We want to offer a rail-mounted column-and-boom robot welding station, nine driven axes in all, to steel fabricators who make girders and long frames. Each buys one for one line, and their own maintenance people bolt it down and look after it with ordinary tools and stock spares. Parts change daily, so it has to find its seams without teaching. Plan on 40 a year.

It must weld 8.5 m of seam in one run, from the track's edge out to 1.8 m beside it, at 0.4 to 1.3 m above the floor, and run back empty at 400 mm/s or better. The tool flange is ISO 9409-1-50-4-M6 and carries 6 kg. Welding is MIG/MAG at up to 500 A, from 150 kg drums of 1.2 mm wire. The bolted-down track gets a strip 13.5 by 1.4 m on a floor that's up to 8 mm out of level. Stay under 5.3 m for the crane and 6 t in all, and bring nothing through the door longer than 7 m. On the side away from the work is an aisle: with the arm turned to the work, nothing may pass 1.7 m from the track's centre line. Power is three-phase 380 V, 42 kW, and comes out of the floor near mid-track with gas and air. Expect -10 to 45 °C, spatter and grinding dust. Nothing may drop when power or air fails, and the stop must be category 1 to IEC 60204-1 and tie into the cell's fence.

We're an ordinary machine builder: cutting, folding up to 1.5 m, welding, turning, milling on a 2 m table, printing, painting. Outside we can get long-bed milling, heat treatment, foundries, forges, moulders, extruders, stampers, electronics houses and the usual drive and guide suppliers.

**Design reasoning**

**Where the nine axes go**

The seam length decides the first axis. If the work moved past a fixed column, 8.5 m of seam would need 17 m of floor, and I have 13.5. So the column travels. I use a 12 m track in two 6 m sections, which also pass the door. Between buffers the carriage runs 10,029 mm. The limit switch trips 150 mm before each end, which leaves 9,729.

Across the track, a boom that slides through the column is the obvious choice. With the 2.16 m stroke I want, its tail would come back to about 2.4 m from the centre line, far into the aisle. A fixed boom with a saddle running along it stays at 1,285 mm.

The third slide is vertical. To clear work 1.3 m high with the upper arm plumb, the shoulder has to sit at about 2.1 m. A 0.4 m seam puts the wrist at 0.9 m, which is 1,199 mm lower, and the arm reaches only 1,142 mm from shoulder to wrist. A ram with 850 mm of travel closes that gap. The other six axes are a hollow arm hanging under the ram, with 540 mm between shoulder and elbow and 575 mm of forearm on a 180 mm offset.

I check reach at the far corner, 1.8 m out, with the saddle at its outer end. With the nozzle vertical the bent torch puts the wrist 501 mm above and 259 mm behind the seam. That leaves 715 mm across and about 400 mm down from the shoulder, so 819 mm of the 1,142. At 1.3 m, with the ram up, the posture is almost the same.

**Keeping the wire on the seam**

I estimate the saddle, ram, arm and payload at 510 kg, or 5.0 kN. Moving that 2.16 m along the boom changes the column's moment by 10.8 kN m. A 300 x 8 mm square tube 2.3 m high would tilt enough to move a seam point 2.4 m out by 2.1 mm. A welded box of 520 x 450 x 12 mm is seven times stiffer and gives 0.3 mm, a quarter of the wire's diameter. The boom is a 400 x 300 mm box of 10 mm plate.

These weldments, with the bed, carriage, saddle and ram, are stress-relieved at 580 °C and machined only afterwards: 5 mm comes off each flange and guide seat, and the seats are ground by another 0.4 mm. Each rail seat carries a reference shoulder milled in the same setting, so a rail is pushed straight and needs no clocking; only the ram's second rail is set from its neighbour. Seats come in lengths of at most 2 m. The bed sections, column and boom are too long for our table and go out for long-bed milling. Column and boom meet on milled, dowelled flanges without shims.

The bed stands on 24 feet with M20 jack screws. Each foot has 10 mm of height either way and 5 mm of side play on its studs.

**Driving three slides**

Even clamped at both ends, a 63 mm ball screw 10 m long whips at about 2.9 rev/s; with a 40 mm lead that is 116 mm/s. So I use racks, and the same 10 mm pitch on all three slides.

- Track: about 2,670 kg moves on two size 45 rails and eight blocks. A 3 kW motor through 20:1 and a 25-tooth pinion gives 4.4 kN rated. Braking from 500 mm/s at that force takes 76 mm.
- Saddle: 510 kg at 1 m/s² needs 0.5 kN; a 1.5 kW motor through 15:1 gives 2.0. One size 30 rail lies on the boom's face and one on its top. The load hangs in front, so about 2.5 kN m over 0.28 m puts 9 kN on the front rail.
- Ram: 3.7 kN hangs on a drive rated 7.8 kN. A 50 mm air cylinder takes 990 N of it. The motor's brake holds 16 N m x 30 / 0.0318 m = 15 kN, so the ram stays up without air or power.

Three matched spare blocks live on the left rail, where the rail keeps their balls in, and the carriage pushes them ahead of it.

**The arm, joint by joint**

I take 36 kg for the upper arm, 18 for the elbow, 6.8 for the forearm, 4 for the wrist, and 6 kg of payload 0.2 m ahead of the wrist's centre. All are estimates.

- J1 only accelerates: 42 kg m² on 400 N m reaches 180°/s in 0.33 s.
- J2, stretched level, holds about 380 N m of its 412.
- J3 holds about 116 of 167.
- J4 and J5 hold about 14 N m, of 39 and 22.
- J6, with the payload 60 mm off its axis, sees 3.5 of 22.

J1 to J3 are cycloidal reducers whose own main bearings carry the links; J4 to J6 are hollow strain wave units. Every motor has a brake and an absolute encoder.

The torch cable runs through the forearm and wrist, clear of the work. J4 and J6 can turn 390° between them either way from zero, and a cable fixed at both ends would have to take that as twist. So it ends in a free rotary joint inside the torch. To make room, the J6 unit has a 41 mm bore, with a thin steel sleeve and a printed liner keeping the 18 mm cable off the gears.

At 40 a year sand patterns pay. Base, turret and upper arm are ductile iron; elbow and forearm, which hang furthest out, are A356. Castings get 1.5° of draft and 3 mm of stock on machined faces. The wrist body is milled 6061, since it is mostly machined seats. The elbow's and forearm's covers are printed PA12 and need no tool.

**Cables, wire and current**

Supply, gas, air and the safety line enter at mid-track and run in a flat chain through a 150 mm tunnel between the carriage's two plates. Cables then climb inside the column and pass through one chain behind the boom and one beside the ram. Boxes with keyed sockets on saddle and ram let maintenance swap a cable without threading the whole column.

The wire drum, cabinet, welder, cooler and torch cleaner ride along. An assist feeder on the column pushes the wire to the feeder behind the elbow. The welding circuit is insulated at the ram's coupling, at the feeder's laminate arm and in the torch mount. Track, deck, cabinet, door, saddle and ram each have an earth wire.

**Putting it up**

Set, level, splice and anchor the bed; fit rails, racks and carriage; then column and boom. Saddle, ram and drives hang on as one group. The arm is built on the bench and bolted under the ram with four M16. Each slide's motor, gearbox and pinion come out from the motor's side. Taking off the ram's motor takes its brake too, and the cylinder can't hold 3.7 kN alone, so saddle and ram each have a welded lug. Before that motor comes off, a chain with a shortening hook and a turnbuckle is drawn tight between the two, and holds the ram at any height. It comes with the station and is rated 1 t, or 9.8 kN. The arm's motors take their brakes along too, so the links beyond must be propped before one comes off.

**Check against the brief**

- Nine driven axes: met.
- Seam run 8.5 m: met, 9.7 m between switches.
- 1.8 m out, 0.4 to 1.3 m high: met on reach; poses around real work to be tested.
- 400 mm/s empty: met, 500.
- 6 kg on ISO 9409-1-50-4-M6: met for the flange, not yet shown for the 6 kg. J2 has the thinnest margin, 8% on estimated masses, so its load must be worked out again from the weighed parts before release, with a larger reducer if it passes 412 N m. Its motor temperature is to be tested.
- Strip: met, 12.01 x 1.22 m.
- Floor 8 mm out: met, 10 mm.
- Height: met, 4.73 m with the ram fully up.
- Mass: 5.2 t estimated; to be weighed.
- Longest piece: met, 6 m.
- Aisle: met with the upper arm plumb, 1.54 m at the wire conduit's loop behind the saddle. Swung back at the saddle's inner end, the arm could carry the conduit past the line, so in the last metre before that end the controller keeps J2 from swinging behind plumb.
- 150 kg drum: met. With its hood it is about 159 kg, 0.33 m from the column, which pulls only about 1.1 kN on the shelf's upper pair of M12 screws.
- 500 A: not shown for inverter, coupling and torch, whose duty cycle at that current and 45 °C their suppliers must confirm, and missed by the cables on long seams: 8.5 m at 10 mm/s takes 14 minutes, and 95 mm² carries only about 430 A continuously. Before release the lead and the 80 mm² work return need a larger section, to be worked out for 45 °C, and more room in the chains and J1's bore; their heating in the chains, and that of the feeder's torch connector, is to be tested.
- 380 V, 42 kW: met, with each phase's current to be tested. The supply's 64 A x 380 V x √3 is 42 kW, and all branches at full current would add up to about 44. But at a welding speed of 10 mm/s even the slides' rated 14.2 kN takes only 0.14 kW. The welder's 36 A and the 230 V branches' 15 A leave at least 13 A a phase, or 8.6 kW, for the five large drives, which then do little more than hold. The controller allows fast moves only with the arc off. The lines come up 145 mm from mid-track.
- -10 to 45 °C, spatter and dust: to be tested. The cooler is filled with torch coolant that is frost-proof to -20 °C, and the cabinet relies on a filter fan. That can't cool below the outside air, so the heat inside at 45 °C has to be worked out against the ratings of drives and controls before release.
- Nothing drops: met by nine brakes. The ram's holds 15 kN against 3.7, J2's 12 N m x 121 = 1,452 N m against 380, J3's 336 against 116, and those of J4 to J6 at least 40 against 14.
- Category 1 stop, tied to the fence: missed until the brake board's circuit is laid out, with a switch for each of the nine brakes. The rest is wired for it, and the timing is to be tested.
- Seam finding: a laser camera is fitted; its performance is to be tested.
- Ordinary tools, stock spares: mostly met; the exceptions are the large-bore J6 unit, its bevel gears and the torch's rotary joint, whose sizes must be confirmed with their suppliers before ordering. Each station comes with a spare set of them.

One more point stays open: the ram's top stop passes the column's head flange with only 3.6 mm, which the weldments must respect, so the drawings still need a tolerance from the boom's front seat to that flange's edge. I accept one trade-off: J2, J3 and J6 run their motors at 3,630, 3,150 and 3,600 rpm at full speed, above the rated 3,000, so only for moments. The model below still has the smaller welding cables, with the chains and J1 bore sized for them, and a bare brake board.

design.py (build123d, millimetres) builds the pieces and their assembly, and ends with product, the parts list, where each made piece names the folder of its shop programs. Its other words: bodies: what moves as one, the first standing still; joins: how the copies of a body hold; joints: a tree, each at 0 in the pose drawn; after: joints that move first; holds_by: the pair that keeps a setting, or hand, or load; stops: copies that meet at the end of a range; couples: gears, screws, belts and cables; cables: drawn only; order: each copy with the way it comes from, and how far; show: about six seconds of the product at work; stands: false if it is held, hung or bolted down; mounted: what a wall, door or bench holds; slack: loose by nature, but captive; yearly: how many are made in a year; spec: the ratings, loads, sizes and flows of such a product; drives: what moves each axis; tools: tool points with their payload; tolerances: datums, sizes and fits that matter, by piece. Part 1 of 7:

FILE: design.py
"""Nine-axis arc welding station: floor track, column, boom, ram and a hanging six-axis arm.

x runs along the boom, y along the track, z up; the column stands on x = y = 0.
"""

import math
from bisect import bisect
from collections import namedtuple
from contextlib import contextmanager
from functools import cache, partial
from itertools import accumulate, cycle

from build123d import *


UP, DOWN, LEFT, RIGHT, FRONT, BACK = (0, 0, 1), (0, 0, -1), (-1, 0, 0), (1, 0, 0), (0, -1, 0), (0, 1, 0)
SIDES = (-1, 1)
BASED = (Align.CENTER, Align.CENTER, Align.MIN)

# ---- Stock and standards ----
SHEET, THICK_SHEET, RIB, WALL, FLANGE, PLATE = 2, 3, 10, 12, 20, 25
# Bed, carriage, column, boom, saddle and ram are stress-relieved after welding (580 C, cooled in the furnace) and machined only then
MILLED, GRIND = 5, 0.4  # come off each flange and each guide's seat; only the seats are ground, and all stay bare
DATUM_W, DATUM_H = 12.5, 4.4  # the reference shoulder that a rail is pushed against, milled in one setting with its seat
LAND = 1.5  # milled out of the welded saddle where a guide block sits
PLAY, GRIP = 0.04, 0.01  # on the diameter of a spigot, and of a bearing's outer ring in its seat
TUMBLER, EDGE_BREAK, LONG_EDGE = 300, 0.2, 100  # cut steel that is too long for the tumbler has its long edges broken by hand before it is coated
DRAFT = 1.5
SLANT = math.tan(math.radians(DRAFT))
PITCH = {3: 0.5, 4: 0.7, 5: 0.8, 6: 1, 8: 1.25, 10: 1.5, 12: 1.75, 16: 2, 20: 2.5}
CLEAR = {3: 3.4, 4: 4.5, 5: 5.5, 6: 6.6, 8: 9, 10: 11, 12: 13.5, 16: 17.5, 20: 22}
CAP_HEAD = {3: 5.5, 4: 7, 5: 8.5, 6: 10, 8: 13, 10: 16, 12: 18, 16: 24, 20: 30}
BUTTON_HEAD = {3: 5.7, 4: 7.6, 5: 9.5, 6: 10.5, 8: 14, 10: 17.5}
HEX_KEY = {3: 2.5, 4: 3, 5: 4, 6: 5, 8: 6, 10: 8, 12: 10, 16: 14, 20: 17}
GLAND, WIDE_GLAND, BOX_GLAND, TRIM_ROOM = 25, 36, 44, 12  # holes for grommets, and room behind edge trim
CAP, BUTTON, GRUB, STUD = "ISO4762", "ISO7380", "ISO4026", "ROD"
WASHER_6, WASHER_12 = (6.4, 12, 1.6), (13, 37, 3)  # ISO 7089 and ISO 7093
Shoulder = namedtuple("Shoulder", "d length thread reach neck head high grams")  # ISO 7379
SWIVEL_PIVOT, ROLL_PIVOT = Shoulder(12, 30, 10, 16, 3, 18, 8, 48), Shoulder(16, 40, 12, 18, 4, 24, 10, 108)

Rail = namedtuple("Rail", "size w h waist pitch screw head sink kg_m")
RAIL_45 = Rail(45, 45, 38, 33, 105, 12, 20, 17, 10.4)
RAIL_30 = Rail(30, 28, 26, 20.5, 80, 8, 14, 12, 4.5)
Block = namedtuple("Block", "rail h gap w body flange length steel along across screw deep kg")
X_BLOCK = Block(RAIL_45, 70, 9.5, 86, 86, 16, 139, 97, 60, 60, 10, 17, 2.7)
Y_BLOCK = Block(RAIL_30, 42, 6, 90, 58, 16, 97, 70, 52, 72, 10, 16, 1.1)
Z_BLOCK = Block(RAIL_30, 45, 6, 60, 60, 10, 97, 70, 40, 40, 8, 12, 0.9)

TOOTH_PITCH, PRESSURE_ANGLE, BACKLASH = 10, 20, 0.025  # circular pitch of all racks; play on each flank
MODULE = TOOTH_PITCH / math.pi
RACK_SIDE, RACK_HOLE_IN, RACK_HOLE_PITCH, RACK_SINK, RACK_LENGTH = 30, 10, 125, 9, 1000
SMALL_DOWEL, RACK_DOWEL_DEPTH = 8, 12  # each rack is set to its pinion in the play of its screws, then reamed and pinned
END_WASHERS, END_WASHER_T, SHAFT_TAP = {22: 30, 32: 37}, 3, (10, 22)  # hold the pinions on their shafts
RACK_LINE = RACK_SIDE - MODULE  # from its back to the pitch line
X_TEETH, YZ_TEETH, PINION_HUB, PINION_GAP = 25, 20, 20, 1
X_PINION_R, YZ_PINION_R = X_TEETH * MODULE / 2, YZ_TEETH * MODULE / 2

Motor = namedtuple("Motor", "frame length flange spigot step circle screw shaft reach kg label")
MOTOR_3000 = Motor(130, 235, 12, 110, 6, 145, 8, 22, 55, 13.5, "AC servo motor 3 kW, 9.6 N m, 3000 rpm, 400 V, brake 24 V 16 N m, absolute encoder")
MOTOR_1500 = Motor(100, 175, 10, 95, 3, 115, 8, 19, 45, 6, "AC servo motor 1.5 kW, 4.8 N m, 3000 rpm, 400 V, brake 24 V 8 N m, absolute encoder")
MOTOR_J2 = Motor(130, 170, 12, 110, 6, 145, 8, 22, 55, 8.5, "AC servo motor 1.5 kW, 4.8 N m, 3000 rpm, 400 V, medium inertia, brake 24 V 12 N m, absolute encoder")
MOTOR_750 = Motor(80, 145, 8, 70, 3, 90, 6, 19, 35, 3, "AC servo motor 750 W, 2.4 N m, 3000 rpm, 230 V, brake 24 V 3.2 N m, absolute encoder")
MOTOR_400 = Motor(60, 110, 7, 50, 3, 70, 5, 14, 30, 1.5, "AC servo motor 400 W, 1.3 N m, 3000 rpm, 230 V, brake 24 V 1.5 N m, absolute encoder")
MOTOR_100 = Motor(40, 105, 5, 30, 2.5, 46, 4, 8, 25, 0.65, "AC servo motor 100 W, 0.32 N m, 3000 rpm, 230 V, brake 24 V 0.4 N m, absolute encoder")
STATOR_END, BRAKE_END, AIR_GAP = 0.6, 0.82, 0.3  # the first two as shares of a motor's length
KEYS = {14: (5, 2), 19: (6, 2.5), 22: (6, 2.5), 32: (10, 3)}  # DIN 6885: width, height above the shaft

Gearbox = namedtuple("Gearbox", "frame length spigot step circle screw notch shaft reach motor kg")  # the pinion passes through the spigot's bore
GEARBOX_120 = Gearbox(120, 135, 110, 10, 130, 8, 90, 32, 58, MOTOR_3000, 8.5)
GEARBOX_96 = Gearbox(96, 145, 80, 8, 100, 6, 110, 22, 55, MOTOR_1500, 5.5)
GEARBOX_FLANGE = 12
X_RATIO, Y_RATIO, Z_RATIO = 20, 15, 30

Cycloid = namedtuple("Cycloid", "od body circle count screw out out_circle out_count out_screw bore offset gear motor ratio kg label")
J1_REDUCER = Cycloid(230, 190, 210, 8, 10, 170, 130, 8, 12, 56, 76, 26, MOTOR_1500, 100, 14.6, "cycloidal reducer, hollow, with centre tube, size 50, 100 to 1, 490 N m, main bearings 1764 N m")
J2_REDUCER = Cycloid(190, 160, 175, 16, 8, 140, 100, 8, 12, 0, 0, 32, MOTOR_J2, 121, 9.3, "cycloidal reducer size 40, 121 to 1, 412 N m, main bearings 1666 N m")
J3_REDUCER = Cycloid(146, 122, 135, 16, 6, 104, 72, 8, 10, 0, 0, 28, MOTOR_750, 105, 4.7, "cycloidal reducer size 20, 105 to 1, 167 N m, main bearings 882 N m")
CYCLOID_H, CYCLOID_FLANGE, CYCLOID_SPIGOT, CYCLOID_TAP = 50, 22, 12, 22
CENTRE_GEAR_RATIO = 5  # the spur stage of the hollow unit; its cycloid stage gives the other 20
SHAFT_SEAL, SEAL_ROOM, CENTRE_TUBE = (60, 80, 8), 8.5, 25  # DIN 3760 A; it keeps the first reducer's grease out of the cable way
MOTOR_CORD, CORD_ROOM = 1.5, (2, 1.2)  # O-rings under the first three motors; width and depth of their recess

Wave = namedtuple("Wave", "size od flange circle screw body depth out_z bore shaft out out_circle out_screw hub hub_circle hub_z kg")
WAVE_25 = Wave(25, 115, 9, 102, 4, 90, 27.5, 21, 29, 35, 76, 57, 4, 43, 35.5, 33.5, 2.1)
WIDE_WAVE = Wave(25, 93, 7, 84, 3, 76, 22, 19, 41, 45, 60, 53, 3, 45, 0, 34, 1.3)  # of the light, large-bore series; its input end has two flats
WAVE_17 = Wave(17, 80, 6, 71, 3, 62, 20, 18, 19, 24, 54, 40, 3, 32, 25.5, 25.5, 0.85)
WAVE_SCREWS, WAVE_OUT_SCREWS, WAVE_HUB_SCREWS = 12, 8, 6
J4_RATIO, J5_RATIO, J6_RATIO = 50, 80, 100

BELT_PITCH, BELT_W, BELT_BACK, BELT_LAND, BELT_TOOTH = 3, 9, 0.8, 0.38, 1.1  # HTD 3M
PULLEY_FACE, PULLEY_RIM, PULLEY_HUB = 10.3, 1.2, 7.5
PULLEY_W = PULLEY_FACE + 2 * PULLEY_RIM
PULLEY_SKIRT, PULLEY_SKIRT_WALL = 4, 3  # it centres a hollow pulley
Belt = namedtuple("Belt", "small large teeth centres")
J4_BELT, J5_BELT, J6_BELT = Belt(30, 60, 96, 75.1), Belt(32, 40, 264, 342), Belt(20, 20, 210, 285)

Buffer = namedtuple("Buffer", "d h thread stud")
TRACK_BUFFER, BIG_BUFFER, SMALL_BUFFER = Buffer(63, 63, 12, 18), Buffer(50, 30, 10, 14), Buffer(30, 20, 8, 12)  # the first is cellular
LUG_T, LUG_END, STUD_FLANGE = 1.5, (30, 0, 4), 1

# ---- Track ----
SECTION, TRACK_START = 6000, -6225
TRACK_END, TRACK_MID = TRACK_START + 2 * SECTION, TRACK_START + SECTION
BEAM_W, BEAM_H, BEAM_WALL, BEAM_X, BEAM_Z = 180, 120, 8, 395, 45
BEAM_TOP, BEAM_IN, BEAM_OUT = BEAM_Z + BEAM_H, BEAM_X - BEAM_W / 2, BEAM_X + BEAM_W / 2
MEMBER, MEMBER_WALL, FLOOR_T = 80, 5, 6
FLOOR_Z = BEAM_Z + MEMBER + FLOOR_T
DRAIN, DRAIN_Y = 70, 2220
FOOT_PITCH, FEET, FOOT_W, FOOT_IN, FOOT_OUT, FOOT_GUSSET = 1100, 6, 150, 400, 612, (118, 65, 15)
PAD_L, PAD_W, PAD_T, PAD_X = 300, 130, 15, 545
JACK_X, HOLD_X, HOLD_Y, HOLD_HOLE, ANCHOR = 575, 530, 36, 22, (18, 115)  # a foot shifts 5 mm each way on its studs and rises 10; the anchors lie clear of the bed
GAUGE, X_SEAT_W, X_SEAT_STOCK = 800, 70, 30
X_SEAT_L, RACK_SEAT_L, SEATS = 1995, 2000, 3  # lengths that the mill's table takes, three to a section
X_SEAT = X_SEAT_STOCK - MILLED - GRIND
X_SEAT_Z = BEAM_TOP + X_SEAT
X_RAIL_L, X_RAILS = 3990, 3
SPARE_BLOCKS, SPARE_PITCH, SPARE_MID = 3, 360, -1345  # matched spares stay on the left rail, which keeps their balls in; the carriage pushes them ahead of it
RAIL_STOP, RAIL_STOP_PITCH = (60, 55, 15), 40  # keeps them on the rail
X_RACK_BACK, RACK_SEAT_X = -348, -337
COVER_Z, COVER_TOP, COVER_LIP, COVER_SCREW_Z, COVER_L, COVERS, COVER_SCREW_PITCH = 112, 298, 83, (122, 145), 857, 14, 343
END_TOP, END_NOTCH, END_EAR, END_SCREW_PITCH = 170, 280, (70, 12), 200
POST_GUSSET, POST_FOOT, POST_BOLTS = (55, 170, 15), (130, 160, 15), (90, 100)  # a cross member lies under each pair of screws
POST_W, POST_T, POST_TOP, POST_IN, X_BUFFER_Z = 60, 20, 330, 65, 280
SPLICE_L, SPLICE_T, SPLICE_Z, SPLICE_TOP, SPLICE_RELIEF, SPLICE_BOLT_Z, SPLICE_BOLTS = 320, 27, 62, 175, 7, 88, (50, 120)
SPLICE_BACKING = (130, 40, 15)  # inside the beam
TROUGH_X, TROUGH_W, TROUGH_H, TROUGH_START = -109, 146, 50, -3005
TROUGH_L, TROUGHS = 1418, 6  # folded in lengths that the brake takes
TROUGH_SCREW_PITCH, TROUGH_SCREW_MID = 470, -135  # its screws fall between the cross members
STRIP_L, STRIP_T = 1095, 4  # on the floor, ahead of the trough
SUPPLY_Y, SUPPLY_SLOT = -370, (104, 90, 15)  # mains, work return, gas, air and the safety line come up here
X_SWITCH_AT, X_CAM_Y = (262, 940), (-4417, 5552)  # it trips 150 mm before either buffer
X_CAM_L, X_CAM_SCREW_PITCH = 200, 160  # it stays tripped to the end of the buffer's stroke
SHELF_H = 24  # the chain's upper run glides on it, level with the lower run's top

# ---- Carriage ----
CARRIAGE_FRONT, CARRIAGE_BACK, CARRIAGE_W, DECK_W = -695, 980, 910, 720
TUNNEL = 150  # between the carriage's two plates; the track's chain runs in it
X_BLOCK_Y = (-290, 70, 470, 870)  # the first stays clear of the stacked spares through the buffer's stroke
BLOCK_WAY_X, SPARE_ROOM_Y, COLUMN_LAND = 352, -365, 3  # the milled strips for the blocks; the left one is deeper in front, where the spares pass under it; the deck is milled under the column
CARRIAGE_Z = X_SEAT_Z + X_BLOCK.h - MILLED - GRIND
DECK_Z = CARRIAGE_Z + PLATE
DECK_TOP = DECK_Z + PLATE
X_PINION = (X_RACK_BACK + RACK_LINE + X_PINION_R, 425)  # behind the column
DRIVE_PLATE, DRIVE_PLATE_BOLTS, DRIVE_PLATE_HOLE = (140, 230, 15), (80, 184), 12
RISER_AT, RISER = (-98, 440), (56, 150)  # cable way up into the cabinet
ENTRY, ENTRY_SCREW_PITCH = (60, 190, 17), 170  # the frame that closes it and grips each line
Feed = namedtuple("Feed", "d lane x y bundle", defaults=[None])  # its lane in the track's chain, and where it rises
BUNDLE = (32, 16)  # eight single cores, in two layers
MAINS, RETURN, GAS, SAFETY, AIR, X_SIGNAL = FEEDS = (Feed(8, -31, -108, 405, BUNDLE), Feed(8, 2, -107, 495, BUNDLE), Feed(8, 24, -87, 465), Feed(8, 33, -77, 448),
                                                     Feed(8, 42, -77, 428), Feed(4, 0, -104, 380))
OIL_WAY_AT, OIL_WAY, OIL_RUN = (28, -545), 14, (353, 230)

# ---- Column and head ----
COLUMN_W, COLUMN_D, COLUMN_TOP = 520, 450, 2618
COLUMN_Z = DECK_TOP - COLUMN_LAND + PLATE
BASE_W, BASE_FRONT, BASE_BACK, BASE_BOLT_X, BASE_BOLT_Y = 690, -340, 290, 305, -290
COLUMN_GUSSET, GUSSET_PITCH = (60, 130), 140
DIAPHRAGM_Z, COLUMN_WAY = (620, 1300, 2000), (300, 250)
HATCH, HATCH_Z, HATCH_SCREWS, HAND_HOLE = 180, (880, 1780), 156, 130
DUCT_AT, DUCT, DUCT_WALL, DUCT_WAY, CONDUIT_Z = (40, 835), (120, 60), 3, (108, 48, 10), 1800
REGULATOR_AT, AIR_GLAND_AT = (70, 440), (-70, 479)  # on the column's left side
HEAD_Z, HEAD_TOP, HEAD_LEFT, HEAD_RIGHT = COLUMN_TOP + WALL, 3020, -480, 420
TOP_FLANGE_X, TOP_FLANGE_D, BOOM_BOLT_X, BOOM_BOLT_Y = (-545, 480), 470, (-400, -215, -30, 155, 340), 188
BOOM_WAY, DOWEL, DOWEL_L = (260, 180), 12, 40
BASE_CLAMPS, FLANGE_CLAMPS, RAM_CLAMPS = (400, 340), (700, 200), (130, 130)  # holes that hold these flanges on the mill

# ---- Boom ----
BOOM_LEFT, BOOM_RIGHT, BOOM_D, BOOM_H, BOOM_RISE = -1285, 1755, 300, 400, 70
BOOM_Z = HEAD_TOP + 2 * FLANGE
BOOM_TOP, BOOM_FACE, BOOM_KNEE = BOOM_Z + BOOM_H, -BOOM_D / 2, TOP_FLANGE_X[1]
BOOM_SLOPE = math.degrees(math.atan2(BOOM_RISE, BOOM_RIGHT - RIB - BOOM_KNEE))
BOOM_MID, BOOM_END_TOP = (BOOM_LEFT + BOOM_RIGHT) / 2, 3536
BOOM_DIAPHRAGM_X, BOOM_RIB_X, BOOM_WINDOW = (-850, -420, 420), 1080, (160, 210)
SEAT_STOCK = 20
SEAT = SEAT_STOCK - MILLED - GRIND
FRONT_SEAT_L, FRONT_SEAT_W, TOP_SEAT_L, TOP_SEAT_W = 1360, 130, 1500, 240  # each is in two lengths that the mill's table takes
Y_RAIL_L, Y_RAIL_Z, Y_RAIL_Y, Y_RACK_L, Y_RACK_MID = 2720, 3210, 75, 2500, 355  # the rack is cut from a 3 m length
Y_PINION = (580, -90)
END_COVER_L, END_COVER_OUT, END_COVER_Z, END_HOOD_Z = 210, 85, (3153, 3305), 3482
Y_STOP, Y_STOP_X, Y_STOP_Z = (50, 100, 40), (-1045, 1513), 3360
CAM, Y_CAM_X, Y_CAM_Z, Z_CAM_Z, Z_CAM_Y = (40, 30, 20), (-1139, 1110), 3430, (3034, 4213), -342
Z_SWITCH_Z = 3355  # the ram's upper cam trips it; the ram's zero is gauged from it to the lower one
TRAY_MID, TRAY_W, TRAY_Z, TRAY_H, TRAY_SCREW_PITCH = 300, 160, 3325, (130, 92), 600
TRAY_L = 1500  # folded in two lengths that the brake takes
BOOM_PORT_AT, BOOM_PORT = (-300, 3368), (150, 56, 20)
BOOM_HATCH_AT = (-150, 3185)  # in the boom's back, over the column: a hand turns the cables here

# ---- Saddle and ram ----
RAM_X, RAM, RAM_WALL, RAM_Z, RAM_TOP = 455, 200, 8, 2500, 4470
SADDLE_W, SADDLE_Z, TONGUE_X, TONGUE_TOP, SADDLE_REAR = 430, 3146, (330, 540), 3700, 130
SADDLE_BACK = BOOM_FACE - SEAT - Y_BLOCK.h + LAND
SADDLE_FACE = SADDLE_BACK - PLATE
TABLE_Z = BOOM_TOP + SEAT + Y_BLOCK.h - LAND
TABLE_TOP = TABLE_Z + PLATE
Y_BLOCK_SPAN, Z_GAUGE, Z_BLOCK_Z, Y_BLOCK_GRIP, Z_BLOCK_GRIP = 300, 150, (3200, 3478), 12, 14
LANDS = {Y_BLOCK: (94, 134), Z_BLOCK: (94, 68)}
SADDLE_RIB, SADDLE_RIB_X, STRIKER = (140, 150), (345, 512), (310, 45, 30)
Y_GUARD_H, Y_GUARD_SCREW_Z, Y_GUARD_SCREW_PITCH = 235, 130, 36
Z_SEAT_Y = SADDLE_FACE + LAND - Z_BLOCK.h
RAM_BACK = Z_SEAT_Y - SEAT
RAM_Y, RAM_FRONT = RAM_BACK - RAM / 2, RAM_BACK - RAM
Z_SEAT_BOTTOM, Z_SEAT_W, Z_RAIL_L, Z_RACK_BACK, Z_RACK_MID = 2640, 180, 1760, RAM_X + 42, 3970
Z_PINION = (Z_RACK_BACK - RACK_LINE - YZ_PINION_R, 3620)
RAM_FOOT, ARM_BOLTS, RAM_RIB, RAM_SHORT_RIB, RAM_RIB_PITCH = (320, 300), (256, 236), (45, 150), (45, 75), 55
CAP_X, CAP_Y, CAP_Z, CAP_R, CAP_SCREW_PITCH = (322, 630), (-507, -292), (4400, 4595), 70, 90
CYLINDER_AT, CYLINDER, CYLINDER_BORE, CYLINDER_Z, CYLINDER_L, CYLINDER_CAP = (435, -567), 62, 50, 3350, 973, 34
CYLINDER_BOLTS, CYLINDER_PORT, CYLINDER_ROD, TIE_RODS, PISTON, PISTON_Z, ROD_SEAT_Z = (82, 40), 22, 20, 48, 25, 4199, 3230
HANGER_Z, HANGER_T, HANGER_X, HANGER_HEAD, HANGER_BRIDGE = 3430, 50, (322, 349), 100, 28
STAY, STAY_BACK, STAY_HOLE_PITCH, TOP_BRACKET = (80, 810, 12), 48, 140, (104, 20)  # they steady the cylinder's top; the holes take ties and sensors
DROP_STOP, DROP_STOP_Y, DROP_STOP_PITCH = (270, 50, 30), -332, 110
STOP_BACKING = (160, 50, 20)  # inside the ram
TOP_STOP, TOP_STOP_X, TOP_STOP_HOLES, TOP_STOP_SINK = (40, 70, 35), 438, (-20, 5), 13  # between ram and saddle
CHAIN_ANCHOR, RIB_WINDOW = (242, 40, 6), (55, 32, 75, 36)
LOCK_LUG, LOCK_HOLE, LOCK_Z = (50, 50), (30, 14), (3175, 2615)  # reach and height; the hole's place and size; on the saddle and on the ram
SADDLE_BOX_AT, RAM_BOX_Z = (288, -90), 2770  # connector boxes
SWIVEL_AT, SWIVEL_Z, SWIVEL_L, SWIVEL_T, SWIVEL_EYE, SWIVEL_ANGLE = (450, -519), 2653, 600, 15, 530, 217
SWIVEL_BUSH, SWIVEL_PLAY = (18, 12, 24, 3), 0.2  # outside, length and flange; end play
SWIVEL_LUG_T = SWIVEL_PIVOT.length - 2 * SWIVEL_BUSH[3] - SWIVEL_PLAY
PATCH_Y, PATCH_T, PATCH_X, PATCH_Z = -467, 5, (38, 90, 300), (2578, 2700, 2760, 2835, 2965)
PATCH_SLANT, FLAP, FLAP_BEND, FLAP_TAPER, PATCH_WINDOW = 11, 120, 45, 22, (165, 70)  # its lower part is folded forward, about a line that rises toward the ram
COUPLING, COUPLING_HOLES, COUPLING_REACH, SOCKETS = (200, 90, 5), (185, 50), (-20, 15), {"lead": (-20, 30), "hoses": (-55, 26)}  # behind that window
Chain = namedtuple("Chain", "w h radius fixed moving link band end rise kg_m")  # lengths of the two runs, from the bow's centre; the end that has a bracket, and its height
FIXED, MOVING, CHAIN_TAB, CHAIN_TAP, CHAIN_CHEEK, CHAIN_GAP = -1, 1, (30, 3), 16, 10, 0.5
X_CHAIN = Chain(110, 22, 60, 3050, 2380, 0, 7, MOVING, 4.2, 1.1)
Y_CHAIN = Chain(130, 40, 145, 670, 480, 67, 10, FIXED, 3.5, 1.8)
Z_CHAIN = Chain(155, 50, 145, 860, 1535, 91, 12, FIXED, 3.5, 2.6)
X_BOW_Y, Y_BOW, Z_BOW = 2950, (510, 230), (240, SADDLE_FACE - CHAIN_ANCHOR[2] - Z_CHAIN.rise - Z_CHAIN.h / 2 - Z_CHAIN.radius, 4535)

# ---- On the deck ----
CABINET_X, CABINET_Y, CABINET_TOP, CABINET_FLOOR = (-135, 285), (295, 935), 1380, 4
CABINET_MID, CABINET_Z = sum(CABINET_Y) / 2, DECK_TOP + CABINET_FLOOR
ROOF_BAR = (400, 20)
DOOR_W, DOOR_Z, DOOR_GAP, DOOR_RIM, PANEL_Z, PANEL_LAP, HANDLE_AT = 570, (525, 1310), 3, 16, (335, 490), (25, 15), (372, 1000)
HINGE_D, HINGE_L, HINGE_PIN, HINGE_LIFT, HINGE_IN = 12, 60, 7, 22, 110
LATCH_DEPTH, TONGUE = DOOR_RIM + THICK_SHEET + 0.3, (46, 20, 4)
VENT, VENT_ROWS, VENT_PITCH, VENT_Z = (110, 8), 13, (130, 16), 445  # the welder blows through both side walls
AIR_DUCT_L, AIR_DUCT_H, AIR_DUCT_FOOT, AIR_DUCT_SCREW_AT = 78, 248, 22, (13, 44)  # a duct joins each of its ends to the wall, and keeps its air from the drives
BACKPLATE_X, BACKPLATE_T, BACKPLATE_W, BACKPLATE_Z, BACKPLATE_POSTS = -108, 5, 550, (600, 1290), (510, 650)
FAN_AT, OUTLET_AT, STOP_AT, ISOLATOR_AT, RESISTOR_AT = (80, 720), (80, 1225), (220, 1250), (220, 1120), (800, 1150)  # on the walls that look away
GRILLE, GRILLE_HOLE, GRILLE_DEPTH, FAN, FAN_DEPTH = (255, 255, 12), 224, 25, 180, 107
X_GLAND, DECK_GLAND, HOSE_GLAND, RESISTOR_GLAND = GLANDS = [(CABINET_X[0], y, z) for y, z in ((600, 509), (318, 332), (340, 375), (910, 1244))]
Module = namedtuple("Module", "w h d kg label")
BIG_DRIVE = Module(88, 180, 185, 2.6, "servo drive 400 V, 12 A, 36 A peak, safe torque off")
SMALL_DRIVE = Module(46, 160, 150, 1, "servo drive 230 V, 5.5 A, 17 A peak, safe torque off")
CONTROLLER = Module(190, 160, 110, 2.5, "nine-axis motion controller with safety module, I/O and welder interface, 24 V 60 W")
RESISTOR = Module(60, 160, 35, 0.9, "braking resistor 40 ohm 500 W, IP 54, with thermal switch")
BREAKER = Module(76, 130, 80, 0.9, "moulded case circuit breaker, three poles, 100 A")
BRANCHES = Module(160, 60, 70, 1.3, "branch circuit breakers 40, 25, 10 and 6 A with earth terminals, on a rail")
ISOLATOR = Module(70, 90, 75, 0.5, "lockable main switch 400 V 100 A, three poles, with earth terminal")
CONTACTOR = Module(60, 110, 105, 1, "safety contactor, four poles, 50 A, with mirror contact, coil 24 V")
BRAKE_RELAY = Module(40, 110, 70, 0.3, "safety relay, two guided contacts in series, 24 V DC 8 A")
FILTER = Module(70, 150, 90, 1.6, "mains filter, three phases, 50 A")
SUPPLY = Module(64, 125, 115, 1, "power supply 24 V 20 A")
REGULATOR = Module(40, 110, 70, 0.6, "air filter and precision regulator, 6 bar")
JUNCTION_BOX = Module(90, 150, 60, 0.9, "connector box IP 65, 400 V 32 A, with a keyed socket for each cable")
BOOSTER = Module(80, 130, 90, 2.6, "wire assist feeder 24 V 60 W, constant push, insulated rolls")
BOARD, BOARD_HOLES, BOARD_T, BOARD_AT, BOARD_POST = (160, 100), (75, 90), 1.6, (780, 715), 8
WELDER, WELDER_X = (300, 470, 265), 105  # it comes out at the front
COOLER_X, COOLER_D, COOLER_TOP, COOLER_LIP, LOUVRE, LOUVRE_PITCH = (-392, -47), 300, 602, (-355, -102, 276), (106, 58), (154, 74)
COOLER_BEND, CLEANER_AT, PUMP_AT = 4, (120, -645), (28, -455)
DRUM_X, DRUM_D, DRUM_Z, DRUM_TOP, HOOD_TOP, HOOD_TIP = -585, 390, 678, 1380, 1645, 130
DRUM_SHELF, DRUM_SHELF_T, DRUM_TAB, DRUM_BACK_Z, DRUM_BRACE, DRUM_BRACE_Y = (535, 410), 6, (175, 95), (545, 1040), (280, 115), 135
DRUM_RELIEF = 8  # a bend relief on each side of the tabs
DRUM_TAB_R, DRUM_WALL, DRUM_LIP = 22, 70, (50, 30)  # the end wall's lip: length and lean

ARM_Z = RAM_Z - FLANGE
SHOULDER_OUT, SHOULDER_DOWN, UPPER_ARM, ELBOW_OFFSET, FOREARM, FLANGE_X = 125, 380, 540, 180, 575, 100
ELBOW_POSE, WRIST_POSE = 3, 18
STOCK = 3  # on the faces of a casting that are machined
BASE_D, BASE_H, BASE_SKIRT, BASE_WELL, BASE_BOX, BASE_BOX_END, BASE_WALL, BASE_FLOOR, BASE_DOWELS = 284, 112, 248, 240, 150, -268, 14, 45, (145, 90)
BASE_DRAINS = [Pos(0, 110), Pos(0, -110), Pos(110, 0), Pos(-228, 0)]  # they also hold it on the mill
TURRET_D, TURRET_Z, TURRET_T, TURRET_HOLE, J1_MOTOR_ANGLE, J1_MOTOR_FACE = 300, -115, 40, 50, 125, 137
SKIRT_R, SKIRT_NOSE_R, SKIRT_WALL, SKIRT_MID, SKIRT_SLOPE, SKIRT_PAD = 126, 36, 12, -252, (17, 15), (-22, 10, 42, 145)  # its edge falls toward the shoulder
SKIRT_NOSE = ((131, -150), (137, -210), (155, -260), (180, -300), (198, -325))  # it flares from the flange into the shoulder's housing
J2_LUG_R, J2_LUG, J2_PAD, J2_WEB, J2_WEB_X, J2_LEDGE, J2_STOP = 100, (-25, 20), 132, 32, 48, 16, 155
J3_LUG_R, J3_LUG, J3_WEB, J3_RIM, J3_FLARE, EAR_AT, EAR_R = 78, (-20, 20), 16, 16, ((82, 18), (160, 56)), (-82, -52), 26  # the rim's half width at two radii
GUIDE_AT, GUIDE = (-123, 5), (40, 150, 34)
GUIDE_PAD = (-GUIDE[0] / 2 - 12, GUIDE[0] / 2 + 6, -3, GUIDE[2] + 10, 6)
LINK_Y = J2_LUG[1] + CYCLOID_H  # where the upper arm lies on both reducers
LINK_RIM, LINK_T, LINK_HUB, LINK_WINDOW, LINK_HATCH, LINK_HATCH_X, LINK_HATCH_Z = 3, 80, 24, 40, 60, (152, 410), (-36, -6)
LINK_GATE, LINK_RELIEF, LINK_CLAMP_HOLES = (-84, 25), 7, [Pos(x, y) for x in (0, UPPER_ARM) for y in (-9, 9)]  # hold it on the mill
LINK_BUFFER_AT, HUB_CAPS = (418, -68), {J2_REDUCER: (156, 128), J3_REDUCER: (124, 96)}  # outside and inside of the pockets for the hub screws
LINK_ROWS = [(-86, -86, 86, 2, 76, 6, 39), (25, -84, 84, 2, 76, 6, 39), (130, -69, 69, 1, 77, 6, 39), (270, -65, 65, 1, 77, 6, 39),
             (420, -64, 64, 1, 77, 6, 39), (515, -67, 67, 2, 76, 6, 39), (608, -68, 68, 2, 76, 6, 39)]
LINK_ROOM = [(92, -62, 62, 10, 68, 5, 39), (135, -59, 59, 9, 69, 5.5, 39), (270, -57, 57, 8, 70, 6, 39), (420, -55, 55, 9, 69, 5.5, 39), (470, -54, 54, 10, 68, 5, 39)]
CASE_X, CASE_R, CASE_ROOM, CASE_ROOM_X, J4_PLATE, J4_BELT_ANGLE = (112, 165), 62, (36, 24), 136, 8, 48
CASE_SIDE, CASE_BEVEL, CASE_STEP, CASE_LIP = 68, 18, (11, 96, 16, 95), 4  # the step holds the motor: its back, front, underside and top; the cover is smaller by the lip
CASE_FRONT, CASE_PAD, NECK_REAR = 155, 85, 24  # above the pad its rear face is cast back, since no cutter passes the hub there
BELT_WINDOW, BELT_SLOT = (25, 25, 18, 14, 5), (14, 6)  # the belt is hooked on and felt through a window over each run
ELBOW_COVER_END, ELBOW_COVER_EDGE, COVER_WALL = -12, 6, 3
HUB_X = CASE_X[1] + WAVE_25.out_z
HUB_R, HUB_BORE, HUB_WALL, HUB_MOUTH, HUB_HOLE = 47, 68, 12, (232, 333), 42
BELT_ANGLE, TINE_R, FORK_GAP, FORK_W, BELLY_FRONT, BELLY_Z, BELLY_BEVEL, BELLY_WALL = 11, 50, 102, 126, -242, (-106, -8), 22, 7
BELLY_END, TINE_KNEES, TINE_NECK = {1: -371, -1: -344}, (-196, -180), (-42, 44)  # the near cover ends short of the belly; then the tine's lower and upper edge
BELLY_UNDER, BELLY_FLOOR = 36.5, 5  # between the tines its floor follows the belt, which leaves room for the camera
MOTOR_WINDOW, MOTOR_PLATE, MOTOR_PLATE_SCREWS, SIDE_COVER_H, SIDE_COVER_POSTS = 46, (50, 70, 5), (24, 58), 38, (75, 155, 235)
SIDE_PANEL, SIDE_PANEL_DEPTH, SIDE_BEVEL = ((-208, -52), (-166, -20), (0, 28), (0, -26), (-176, -83)), 8, 8  # the recess in each side cover
WRIST_R, WRIST_FLAT, WRIST_FLAT_END, WRIST_FRONT, WRIST_BORE, WRIST_SIDE_BORE, WRIST_SEAT, WRIST_SLOT = 46, 35, 42, 70, 55, 48, 28, (36, 10)
CARTRIDGE_D, CARTRIDGE_CIRCLE, CARTRIDGE_Y, TINE_BORE, TINE_CAP_D, TINE_CAP_CIRCLE = 62, 55, (29, 62), 64, 84, 74
RING_BEARING, RING_BEARING_Y, SHAFT_BEARING = (40, 52, 7), 53, (10, 19, 5)
WHEEL_TEETH, PINION_TEETH, BEVEL_MODULE, BEVEL_FACE, BEVEL_PLAY, BEVEL_WEB, SHIM = 48, 40, 1, 5, 0.03, 8, 0.5  # a shim behind each gear sets the mesh
WHEEL_BEARING, WHEEL_BEARING_X = (30, 37, 4), 23.5  # sealed; with the liner it shuts the gears' grease room
WHEEL_BORE, WHEEL_SKIRT, WHEEL_SKIRT_WALL, WHEEL_FLAT = 35, 10, 4, 6  # two set screws in the skirt bear on flats of this length
TORCH_CABLE = 18
LINER_R, LINER_PLAY, LINER_WAY, LINER_BORE, LINER_BELL, LINER_THROAT, LINER_NOSE = 43, 0.15, 28, 1.5 * TORCH_CABLE, 45, 22.5, 34  # the torch cable bends over its bell
LINER_TIP, LINER_LIPS, LINER_SCREW_AT = 4.5, (6, 0.6), (2, 9.5, 33)  # both mouths are rounded, and the screws lie beside the cable's track
TOOL_D, TOOL_CIRCLE, TOOL_PILOT, TOOL_RECESS, PILOT = 63, 50, 31.5, 6, 2  # ISO 9409-1-50-4-M6
Sleeve = namedtuple("Sleeve", "bore od seat length")  # they keep the cables off the fast input shafts
J4_SLEEVE, J6_SLEEVE, SLEEVE_FLANGE, SLEEVE_PLAY = Sleeve(25, 27.6, 47, 72), Sleeve(30, 32, 32.1, 64.5), 2, (0.3, 0.1)
SLEEVE_STOP = TOOL_RECESS + 1  # the flange sleeve's shoulder, under the tool flange's face
MOUNT_END, NECK_END, NECK_D, NECK_BEND, NOZZLE_L = 217, 476, 16, 33, 102
SPINDLE_D, SPINDLE_X, SPINDLE_SOCKET, SPINDLE_END_PLAY = 30, (22, 82), (24, -24, 16), 0.1  # the torch's rotary joint; its cable socket: outside, mouth and depth
CAMERA_AT, CAMERA, CAMERA_TILT, CAMERA_SHEET = (297, -115), (95, 50, 80), 17, 5
FEEDER_AT, FEEDER_R, FEEDER_T, FEEDER_ARM_T = (-176, -137), 66, 60, 8  # its arm insulates it from the elbow
OUTLET_LUG, LOOM_D, CLIP_AT = (12, 42), 17, (22, 11)
LINK_BOSS, LINK_BOSS_R, HORN_R, HORN_Y, HORN_FOOT, J3_STOP = 66, 12, 18, 124, 75, 72  # the upper hatch's boss and the elbow's horn meet the arm's buffers
LINK_PADS = ((122, -82), (122, 82), (462, 76))  # the casting is located on them for its first cut
J1_LUG, STOP_ROLL, STOP_ROLL_X = (140, 192, 24), (16.5, 50), -180  # the first axis's stop
GREASE_TAP, GREASE_WAY, GREASE_Y, J1_GREASE_R, WRIST_GREASE_X = (6, 10), 5, -6, 80, 28  # a nipple and a vent plug on each grease room
ZERO_HOLE = (3.5, 5)  # a two-pin gauge enters a pair of them when their joint stands at its zero mark

X_FREE, Y_FREE = POST_IN + POST_T + TRACK_BUFFER.h, Y_STOP[0] / 2 + SMALL_BUFFER.h + STRIKER[0] / 2
X_RANGE = (TRACK_START + X_FREE - CARRIAGE_FRONT, TRACK_END - X_FREE - CARRIAGE_BACK)
Y_RANGE = (Y_STOP_X[0] + Y_FREE - RAM_X, Y_STOP_X[1] - Y_FREE - RAM_X)
Z_RANGE = (-800, 50)  # from buffer to buffer; the cylinder has 15 mm more at each end, for the buffers' stroke


# ======== Places, patterns and common features ========
Screws = namedtuple("Screws", "d length places kind", defaults=[CAP])
HERE, FLIP = Location(), Rot(180, 0, 0)


def spot(x, y, z, way=UP, along=None):
    """A place whose z points that way; on an upright face its y points up."""
    level = {UP: RIGHT, DOWN: RIGHT, FRONT: RIGHT, BACK: LEFT, RIGHT: BACK, LEFT: FRONT}
    return Plane((x, y, z), x_dir=along or level[way], z_dir=way).location


def row(count, pitch, middle=0):
    return [middle + (k - (count - 1) / 2) * pitch for k in range(count)]


def grid(place, dx, dy):
    return [place * Pos(i * dx / 2, j * dy / 2) for i in SIDES for j in SIDES]


def ring(place, circle, count, start=0):
    return [place * Rot(0, 0, start + k * 360 / count) * Pos(circle / 2, 0) for k in range(count)]


def polar(radius, angle):
    return radius * math.cos(math.radians(angle)), radius * math.sin(math.radians(angle))


def point(place, x=0, y=0, z=0):
    return [round(v, 3) for v in (place * Pos(x, y, z)).position]


def heading(place, way=UP):
    return [round(v, 6) for v in (place * Pos(*way)).position - place.position]


def panel(x0, x1, y0, y1, r=0, mode=Mode.ADD):
    with Locations(((x0 + x1) / 2, (y0 + y1) / 2)):
        RectangleRounded(x1 - x0, y1 - y0, r, mode=mode) if r else Rectangle(x1 - x0, y1 - y0, mode=mode)


def window(x, y, w, h, r):
    panel(x - w / 2, x + w / 2, y - h / 2, y + h / 2, r, Mode.SUBTRACT)


def block(x0, x1, y0, y1, z0, z1, mode=Mode.ADD):
    with Locations(((x0 + x1) / 2, (y0 + y1) / 2, z0)):
        Box(x1 - x0, y1 - y0, z1 - z0, align=BASED, mode=mode)


def rod(d, z0, z1, places=(HERE,), mode=Mode.ADD):
    with Locations(*[place * Pos(0, 0, z0) for place in places]):
        Cylinder(d / 2, z1 - z0, align=BASED, mode=mode)


def bore(d, z0, z1, places=(HERE,)):
    if places:
        rod(d, z0, z1, places, Mode.SUBTRACT)


def seat(d, depth, place, lead=0.6):
    """A bore for a spigot, with its lead-in."""
    bore(d, -depth, 5, [place])
    with Locations(place * Pos(0, 0, -lead)):
        Cone(d / 2, d / 2 + lead + 1, lead + 1, align=BASED, mode=Mode.SUBTRACT)


def sealed_seat(d, depth, place):
    """A bore for a motor's spigot, with the recess for its O-ring."""
    bore(d + 2 * CORD_ROOM[0], -CORD_ROOM[1], 1, [place])
    seat(d, depth - CORD_ROOM[1], place * Pos(0, 0, -CORD_ROOM[1]), 0.3)


def turned(*corners, axis=Axis.Z, mode=Mode.ADD):
    """Revolves (radius, height) corners about z, or about x."""
    with BuildSketch(Plane.XZ) as section:
        Polygon(*[c if axis == Axis.Z else c[::-1] for c in corners], align=None)
    revolve(section.sketch, axis, mode=mode)


def pear(r1, r2, centres):
    """The outline round a circle at the origin and another on +x."""
    lean = math.degrees(math.acos((r1 - r2) / centres))
    (ax, ay), (bx, by) = polar(r1, lean), polar(r2, lean)
    with BuildSketch() as outline:
        with BuildLine():
            ThreePointArc((ax, ay), (-r1, 0), (ax, -ay))
            Line((ax, -ay), (centres + bx, -by))
            ThreePointArc((centres + bx, -by), (centres + r2, 0), (centres + bx, by))
            Line((centres + bx, by), (ax, ay))
        make_face()
    return outline.sketch


def meeting(piece, screws, frame):
    """The places, in the piece's own frame, of those screws that reach it."""
    box, back = piece.part.bounding_box(optimal=False), frame.inverse()
    ends = [(back * p, point(back * p), point(back * p, z=-screws.length)) for p in screws.places]
    return [p for p, a, b in ends if all(min(u, v) < high + 0.1 and max(u, v) > low - 0.1 for u, v, low, high in zip(a, b, box.min, box.max))]


def clearance(piece, frame, *patterns, sunk=0):
    """Through holes for these screws, counterbored so far above the head's seat."""
    for screws in patterns:
        places = meeting(piece, screws, frame)
        bore(CLEAR[screws.d], -screws.length, 0.5, places)
        if sunk:
            bore(math.ceil(CAP_HEAD[screws.d] + 0.5), 0, sunk, places)


def tapped(piece, frame, *patterns, past=15):
    """Threads for these screws, right through the wall."""
    for screws in patterns:
        bore(screws.d, -screws.length - past, 0, meeting(piece, screws, frame))


def blind(piece, frame, *patterns):
    """Blind threads, two pitches past the screw's tip and drilled two more."""
    for screws in patterns:
        places, pitch = meeting(piece, screws, frame), PITCH[screws.d]
        bore(screws.d, -screws.length - 2 * pitch, 0, places)
        bore(round(screws.d - pitch + 0.01, 1), -screws.length - 4 * pitch, 0, places)


def dowelled(frame, places, d=DOWEL, reach=DOWEL_L):
    bore(d, -reach, reach, [frame.inverse() * place for place in places])


def grease_ports(frame, room):
    for d, depth in (GREASE_TAP, (GREASE_WAY, GREASE_DEPTH[room])):
        bore(d, -depth, 2, [frame.inverse() * place for place in GREASE[room]])


def zero_holes(frame, link):
    bore(ZERO_HOLE[0], -ZERO_HOLE[1], 3, [frame.inverse() * place for place in ZERO_MARKS[link]])


def lands(frame, b, blocks):
    """Seats for guide blocks, sunk into a plate."""
    for place in blocks:
        extrude(frame.inverse() * place * Pos(0, 0, b.h) * oblong(*row(2, LANDS[b][0]), *row(2, LANDS[b][1]), 10), amount=-LAND, mode=Mode.SUBTRACT)


def slots(places, length, width, depth):
    """Slots along the x of these places."""
    with BuildSketch(*places) as outline:
        SlotOverall(length, width)
    extrude(outline.sketch, amount=depth, both=True, mode=Mode.SUBTRACT)


def opening(frame, place, w, h, r, depth=60):
    """A cable way that several pieces share."""
    with BuildSketch(frame.inverse() * place) as outline:
        RectangleRounded(w, h, r)
    extrude(outline.sketch, amount=depth, both=True, mode=Mode.SUBTRACT)


def behind_trim(w, h, r):
    return w + TRIM_ROOM, h + TRIM_ROOM, r


def bar(w, h, t, r=0):
    with BuildSketch() as outline:
        panel(-w / 2, w / 2, -h / 2, h / 2, r)
    extrude(outline.sketch, amount=t)


def plain(w, h, t, r=0):
    with BuildPart() as piece:
        bar(w, h, t, r)
    return piece.part


def long_edges(edge):
    return edge.length > LONG_EDGE + 1


def with_windows(edge):
    return edge.length > LONG_EDGE / 3


def seat_sides(t):
    """The two sides of a seat; its reference shoulder stays as it is milled."""
    return lambda edge: edge.length > TOP_SEAT_W + 1 and edge.center().Z < t + GRIND


def dressed(maker, chosen):
    """A cut steel piece with the edge break on its outside corners."""
    blank, sides = maker(), {}
    if round(max(blank.bounding_box().size)) <= TUMBLER:
        return blank
    with BuildPart() as piece:
        add(blank)
        for face in piece.faces().filter_by(GeomType.PLANE):
            for edge in face.edges().filter_by(GeomType.LINE).filter_by(chosen):
                sides.setdefault(edge, []).append(face.normal_at())
        if corners := [edge for edge, ways in sides.items() if ways[0].cross(ways[-1]).dot(edge.tangent_at()) > 0.5]:
            chamfer(corners, EDGE_BREAK)
    return piece.part


def shouldered(length, width, t, edge):
    """A seat along x, with the shoulder for a rail whose side lies at y = edge."""
    bar(length, width, t)
    block(-length / 2, length / 2, edge, edge + DATUM_W, t, t + DATUM_H)


def female(d, depth, places):
    return [{"male": False, "d": d, "pitch": PITCH[d], "from": point(p), "to": point(p, z=-depth)} for p in places]

def fold_radius(t):
    return t if t < 3 else 1.5 * t


def folded(corners, t, r=None):
    """The section of a folded sheet; the metal lies to the left of the corners."""
    r, line = r or fold_radius(t), [Vector(c) for c in corners]
    ways = [(b - a).normalized() for a, b in zip(line, line[1:])]
    normals = [Vector(-w.Y, w.X) for w in ways]
    other = [p + (m + n) * (t / (1 + m.dot(n))) for p, m, n in zip(line, normals[:1] + normals, normals + normals[-1:])]
    with BuildSketch() as section:
        Polygon(*[(p.X, p.Y) for p in line + other[::-1]], align=None)
        for k in range(1, len(line) - 1):
            inner, outer = (other[k], line[k]) if ways[k - 1].cross(ways[k]).Z > 0 else (line[k], other[k])
            fillet(section.vertices().sort_by_distance(outer)[0], r + t)
            fillet(section.vertices().sort_by_distance(inner)[0], r)
    return section.sketch


def flange(a, b, height, t):
    """Folds a flange up from the blank's edge a to b, with the blank on its left; height is over the outside."""
    way, zone = (Vector(b) - Vector(a)), fold_radius(t) + t
    plane = Plane(Vector(b), x_dir=(way.Y, -way.X, 0), z_dir=-way)
    extrude(plane * folded([(-1, 0), (zone, 0), (zone, height)], t), amount=way.length, dir=-way.normalized())


def gusset(base, height, t=RIB, toe=10):
    with BuildPart() as piece:
        with BuildSketch():
            Polygon((0, 0), (base, 0), (base, toe), (toe, height), (0, height), align=None)
        extrude(amount=t / 2, both=True)
    return piece.part


def standing(x, y, z, way):
    """The place of a gusset that stands there and reaches out that way."""
    return spot(x, y, z, (way[1], -way[0], 0), way)


def diaphragm(w, h, way, t=RIB):
    with BuildPart() as piece:
        with BuildSketch():
            Rectangle(w, h)
            window(0, 0, *way, 50)
        extrude(amount=t)
    return piece.part


def box_section(w, h, wall):
    with BuildSketch() as section:
        RectangleRounded(w, h, 2 * wall)
        RectangleRounded(w - 2 * wall, h - 2 * wall, wall, mode=Mode.SUBTRACT)
    return section.sketch


def drafted(outline, plane, *heights, mode=Mode.ADD):
    """A cast boss, rib or pocket, widest on that plane and tapering to these heights above or below it."""
    for height in heights:
        extrude(plane * outline, amount=abs(height), dir=plane.z_dir * math.copysign(1, height), taper=DRAFT, mode=mode)


def blend(casting, radius, shortest=0, longest=1000):
    """Rounds the sharp inside corners of a casting."""
    solid, sides = casting.part.solid(), {}
    for face in casting.faces():
        for edge in face.edges():
            sides.setdefault(edge, []).append(face.normal_at(edge @ 0.5))
    sharp = {edge: (n[0] - n[1]).normalized() / 3 for edge, n in sides.items() if len(n) == 2 and n[0].get_angle(n[1]) > 20 and shortest < edge.length < longest}
    fillet([edge for edge, across in sharp.items() if all(solid.is_inside(edge @ 0.5 + across * s) for s in SIDES)], radius)


def disc(d, x=0, y=0):
    with BuildSketch() as outline:
        with Locations((x, y)):
            Circle(d / 2)
    return outline.sketch


def cornered(*corners, r=0):
    if sum(a[0] * b[1] - a[1] * b[0] for a, b in zip(corners, corners[1:] + corners[:1])) < 0:
        corners = corners[::-1]
    with BuildSketch() as outline:
        Polygon(*corners, align=None)
        if r:
            fillet(outline.vertices(), r)
    return outline.sketch


def oblong(x0, x1, y0, y1, r=0):
    return cornered((x0, y0), (x1, y0), (x1, y1), (x0, y1), r=r)


def cored_hole(d, plane, *heights):
    """A cast hole, narrowest on the parting."""
    for height in heights:
        with Locations(plane.location * (HERE if height > 0 else FLIP)):
            Cone(d / 2, d / 2 + abs(height) * math.tan(math.radians(2 * DRAFT)), abs(height), align=BASED, mode=Mode.SUBTRACT)


# ---- Flowing bodies, lofted through rows (x, y0, y1, z0, z1, fullness, parting) ----
def section(x, y0, y1, z0, z1, n, mid, slope):
    y, half, edges = (y0 + y1) / 2, (y1 - y0) / 2, []
    for high in (z1 - mid, z0 - mid):
        if abs(high) < 1e-6:
            edges.append(Edge.make_line((x, y1, mid), (x, y0, mid)))
            continue
        lean = min(slope * abs(high), 0.6 * half)
        turns = [k * math.pi / 400 for k in range(401)]
        rise = [abs(math.sin(t)) ** (2 / n) if 0 < k < 400 else 0 for k, t in enumerate(turns)]
        fine = [Vector(x, y + (half - lean * r) * math.copysign(abs(math.cos(t)) ** (2 / n), math.cos(t)), mid + high * r) for t, r in zip(turns, rise)]
        run = [0, *accumulate((b - a).length for a, b in zip(fine, fine[1:]))]
        spots = [(bisect(run, s := run[-1] * k / 12) - 1, s) for k in range(1, 12)]
        points = [fine[0], *(fine[i] + (fine[i + 1] - fine[i]) * ((s - run[i]) / (run[i + 1] - run[i])) for i, s in spots), fine[-1]]
        ways = [Vector(0, -lean, way * high).normalized() * (run[-1] / 12) for way in (1, -1)]
        edges.append(Edge.make_spline(points, ways, parameters=list(range(13)), scale=False))
    return Wire(edges)


def rounded(end, depth, how):
    """Rows that close an end as a "dome" or as a "barrel" about z."""
    x, y0, y1, z0, z1, n, mid = end
    y, out = (y0 + y1) / 2, []
    for f in (0.12, 0.2, 0.3, 0.4, 0.5, 0.6, 0.7, 0.8, 0.87, 0.93, 0.97, 0.99, 1):
        fz = f if how == "dome" else 1 - (1 - f) ** 4 * 1.3
        out.append((x + depth * (1 - math.sqrt(1 - f * f)), y + (y0 - y) * f, y + (y1 - y) * f, mid + (z0 - mid) * fz, mid + (z1 - mid) * fz, n, mid))
    return out


def even(rows):
    """Rows at even steps, on curves that never overshoot the given ones."""
    steps = [math.hypot(b[0] - a[0], max(abs(v - u) for u, v in zip(a[1:5], b[1:5]))) for a, b in zip(rows, rows[1:])]
    rates = [[(v - u) / h for u, v in zip(a, b)] for a, b, h in zip(rows, rows[1:], steps)]
    slopes = [rates[0], *([2 * p * q / (p + q) if p * q > 0 else 0 for p, q in zip(a, b)] for a, b in zip(rates, rates[1:])), rates[-1]]
    out, count = [], min(max(round(sum(steps) / 15), 20), 40)
    for i in range(count):
        s, k = i * sum(steps) / (count - 1), 0
        while k < len(steps) - 1 and s > steps[k]:
            s, k = s - steps[k], k + 1
        t, h = s / steps[k], steps[k]
        out.append([(1 + 2 * t) * (1 - t) ** 2 * a + t * (1 - t) ** 2 * h * p + t * t * (3 - 2 * t) * b + t * t * (t - 1) * h * q for a, b, p, q in zip(rows[k], rows[k + 1], slopes[k], slopes[k + 1])])
    return out


def flowing(rows, start, end, how):
    rows = even(rounded(rows[0], start, how) + rows[1:-1] + rounded(rows[-1], -end, how)[::-1])
    near = [(rows[max(k - 1, 0)], rows[min(k + 1, len(rows) - 1)]) for k in range(len(rows))]
    steep = [min(math.hypot(1, max(abs(b[1] - a[1]), abs(b[2] - a[2])) / (b[0] - a[0])), 4) for a, b in near]
    return Solid.make_loft([section(*r, math.tan(math.radians(DRAFT)) * s) for r, s in zip(rows, steep)])


# ======== Where the pieces and their screws lie ========
TURN = Rot(0, 0, 180)
HALVES = (HERE, TURN)


def meshing(rack, length, along, radius):
    """The place of a pinion that has rolled so far from the middle of this rack."""
    rolled = math.degrees(((along + length / 2) % TOOTH_PITCH) / radius)
    return rack * Pos(along, RACK_LINE + radius, PINION_GAP) * Rot(0, 0, -90 - rolled)


def over(places, holes):
    return [place * hole for place in places for hole in holes]


def rail_holes(rail, length):
    return [Pos(x, 0, rail.h - rail.sink) for x in row(length // rail.pitch, rail.pitch)]


def block_holes(b, above=0):
    return grid(Pos(0, 0, b.h + above), b.along, b.across)


def rack_holes(length):
    return [Pos(x, RACK_HOLE_IN, RACK_SIDE - RACK_SINK) for x in row(length // RACK_HOLE_PITCH, RACK_HOLE_PITCH)]


def rack_dowels(length):
    return [Pos(x, RACK_HOLE_IN, -RACK_DOWEL_DEPTH) for x in row(2, length - 2 * RACK_HOLE_PITCH)]


def motor_holes(m, above=0):
    return ring(Pos(0, 0, above), m.circle, 4, 45)


def gearbox_holes(g, above=0):
    return ring(Pos(0, 0, above), g.circle, 4, 45)


def cycloid_holes(c, above=0):
    return ring(Pos(0, 0, above), c.circle, c.count, 180 / c.count)


def cycloid_output_holes(c, above=0):
    return ring(Pos(0, 0, CYCLOID_H + above), c.out_circle, c.out_count, 180 / c.out_count)


def wave_holes(w, above=0):
    return ring(Pos(0, 0, above), w.circle, WAVE_SCREWS, 15)


def wave_output_holes(w, above=0):
    return ring(Pos(0, 0, w.out_z + above), w.out_circle, WAVE_OUT_SCREWS, 22.5)


def wave_hub_holes(w, below=0):
    return ring(Pos(0, 0, -w.hub_z - below) * FLIP, w.hub_circle, WAVE_HUB_SCREWS, 30)


def set_screw_at(shaft, z, length):
    """The top of a set screw that bears on the key or flat."""
    return spot(shaft / 2 + (KEYS[shaft][1] if shaft in KEYS else -0.5) + length, 0, z, RIGHT)


def wave_flats(w, above=0):
    return [Rot(0, 0, angle) * set_screw_at(w.hub, WHEEL_SKIRT / 2 - w.hub_z, above) for angle in (0, 90)]


def chain_holes(c, below=0):
    """Tapped holes in the side bands, on the inner face of the moving end."""
    return [spot(15 - c.moving, c.radius - c.h / 2 - below, s * (c.w - c.band) / 2, FRONT) for s in SIDES]


def tab_holes(c):
    """Where the screw heads lie on the tab at a chain's fixed end."""
    return [spot(-c.fixed - CHAIN_TAB[0] / 2, CHAIN_TAB[1] - c.radius - c.h / 2, s * (c.w / 2 - 12), BACK) for s in SIDES]


def bracket_holes(c, above=0):
    """Tapped holes in the cheeks of a chain's end bracket."""
    x, y = CHAIN_TAB[0] / 2 - (c.moving if c.end == MOVING else c.fixed), c.end * (c.radius + c.h / 2 + c.rise + above)
    return [spot(x, y, s * (c.w / 2 + CHAIN_GAP + CHAIN_CHEEK / 2), BACK if c.end == MOVING else FRONT) for s in SIDES]


def module_holes(m, above=0):
    return [Pos(0, s * (m.h / 2 + 7), above) for s in SIDES]


def unit_feet(w, d, above=0):
    return grid(Pos(0, 0, above), w - 40, d + 20)


def pair(place, pitch):
    return [place * Pos(0, s * pitch / 2) for s in SIDES]


def motor_screws(m, place, length):
    return Screws(m.screw, length, over([place], motor_holes(m, m.flange)))


def gearbox_screws(g, place, length):
    return Screws(g.screw, length, over([place], gearbox_holes(g, GEARBOX_FLANGE)))


# ---- Track: two like sections, each with the splice at its own +y end ----
SECTIONS = [Pos(0, TRACK_MID - SECTION / 2), Pos(0, TRACK_MID + SECTION / 2) * TURN]
BEAMS = {s: over(SECTIONS, [Pos(s * BEAM_X, 0, BEAM_Z + BEAM_H / 2)]) for s in SIDES}
FLOORS = [Pos(0, y, FLOOR_Z - FLOOR_T) for y in row(2, SECTION, TRACK_MID)]
FOOT_ROW = over(HALVES, [Pos(0, y) for y in row(FEET, FOOT_PITCH)])
FOOT_AT, PAD_AT = Pos(FOOT_IN, 0, BEAM_Z - FLANGE), Pos(PAD_X, 0)
POST_FOOT_AT = Pos(0, (MEMBER + POST_BOLTS[1] - SECTION) / 2, FLOOR_Z)
END_MEMBERS = over(HALVES, [Pos(0, (MEMBER - SECTION) / 2, BEAM_Z + MEMBER / 2)]) + [Pos(0, (MEMBER - SECTION) / 2 + POST_BOLTS[1], BEAM_Z + MEMBER / 2)]
X_SEATS = {s: [spot(s * GAUGE / 2, SECTION / 2 - (k + 0.5) * X_SEAT_L, BEAM_TOP, UP, (0, -s, 0)) for k in range(SEATS)] for s in SIDES}  # their shoulders lie outside
RACK_SEATS = [spot(RACK_SEAT_X, y, BEAM_TOP, UP, BACK) for y in row(2 * SEATS, RACK_SEAT_L, TRACK_MID)]
POST_Z = FLOOR_Z + POST_FOOT[2]
POST = Pos(0, POST_IN - SECTION / 2, POST_Z) * spot(0, 0, 0, BACK)
POST_SCREWS = Screws(10, 30, over(SECTIONS, grid(POST_FOOT_AT * Pos(0, 0, POST_FOOT[2]), *POST_BOLTS)))
X_BUFFERS = over(SECTIONS, [POST * Pos(0, X_BUFFER_Z - POST_Z, POST_T)])
HOLDS = over(SECTIONS, over(FOOT_ROW, pair(Pos(HOLD_X, 0, BEAM_Z), 2 * HOLD_Y)))
HOLD_STUDS = Screws(12, 70, over(HOLDS, [Pos(0, 0, 71 - BEAM_Z)]), STUD)
JACKS = over(SECTIONS, over(FOOT_ROW, [Pos(JACK_X, 0, BEAM_Z)]))
JACK_SCREWS = Screws(20, 50, over(JACKS, [Pos(0, 0, PAD_T + 50 - BEAM_Z)]), GRUB)
SPLICES = [Pos(0, TRACK_MID) * half * spot(BEAM_OUT, 0, 0, RIGHT) for half in HALVES]
SPLICE_SCREWS = Screws(12, 50, over(SPLICES, [Pos(s * y, SPLICE_BOLT_Z, SPLICE_T) for s in SIDES for y in SPLICE_BOLTS]))
SPLICE_BACKINGS = {s: Pos(0, (SECTION - sum(SPLICE_BOLTS)) / 2) * spot(s * (BEAM_OUT - BEAM_WALL), 0, SPLICE_BOLT_Z, LEFT if s > 0 else RIGHT) for s in SIDES}
COVER_PLACES = [Pos(0, TRACK_MID) * half * Pos(BEAM_OUT, y, COVER_Z) for half in HALVES for y in row(COVERS, COVER_L)]
COVER_HOLES = [spot(SHEET, y, z - COVER_Z, RIGHT) for y in row(3, COVER_SCREW_PITCH) for z in COVER_SCREW_Z]
COVER_SCREWS = Screws(6, 12, over(COVER_PLACES, COVER_HOLES), BUTTON)
END_PLATES = over(SECTIONS, [spot(0, -SECTION / 2, 0, FRONT)])
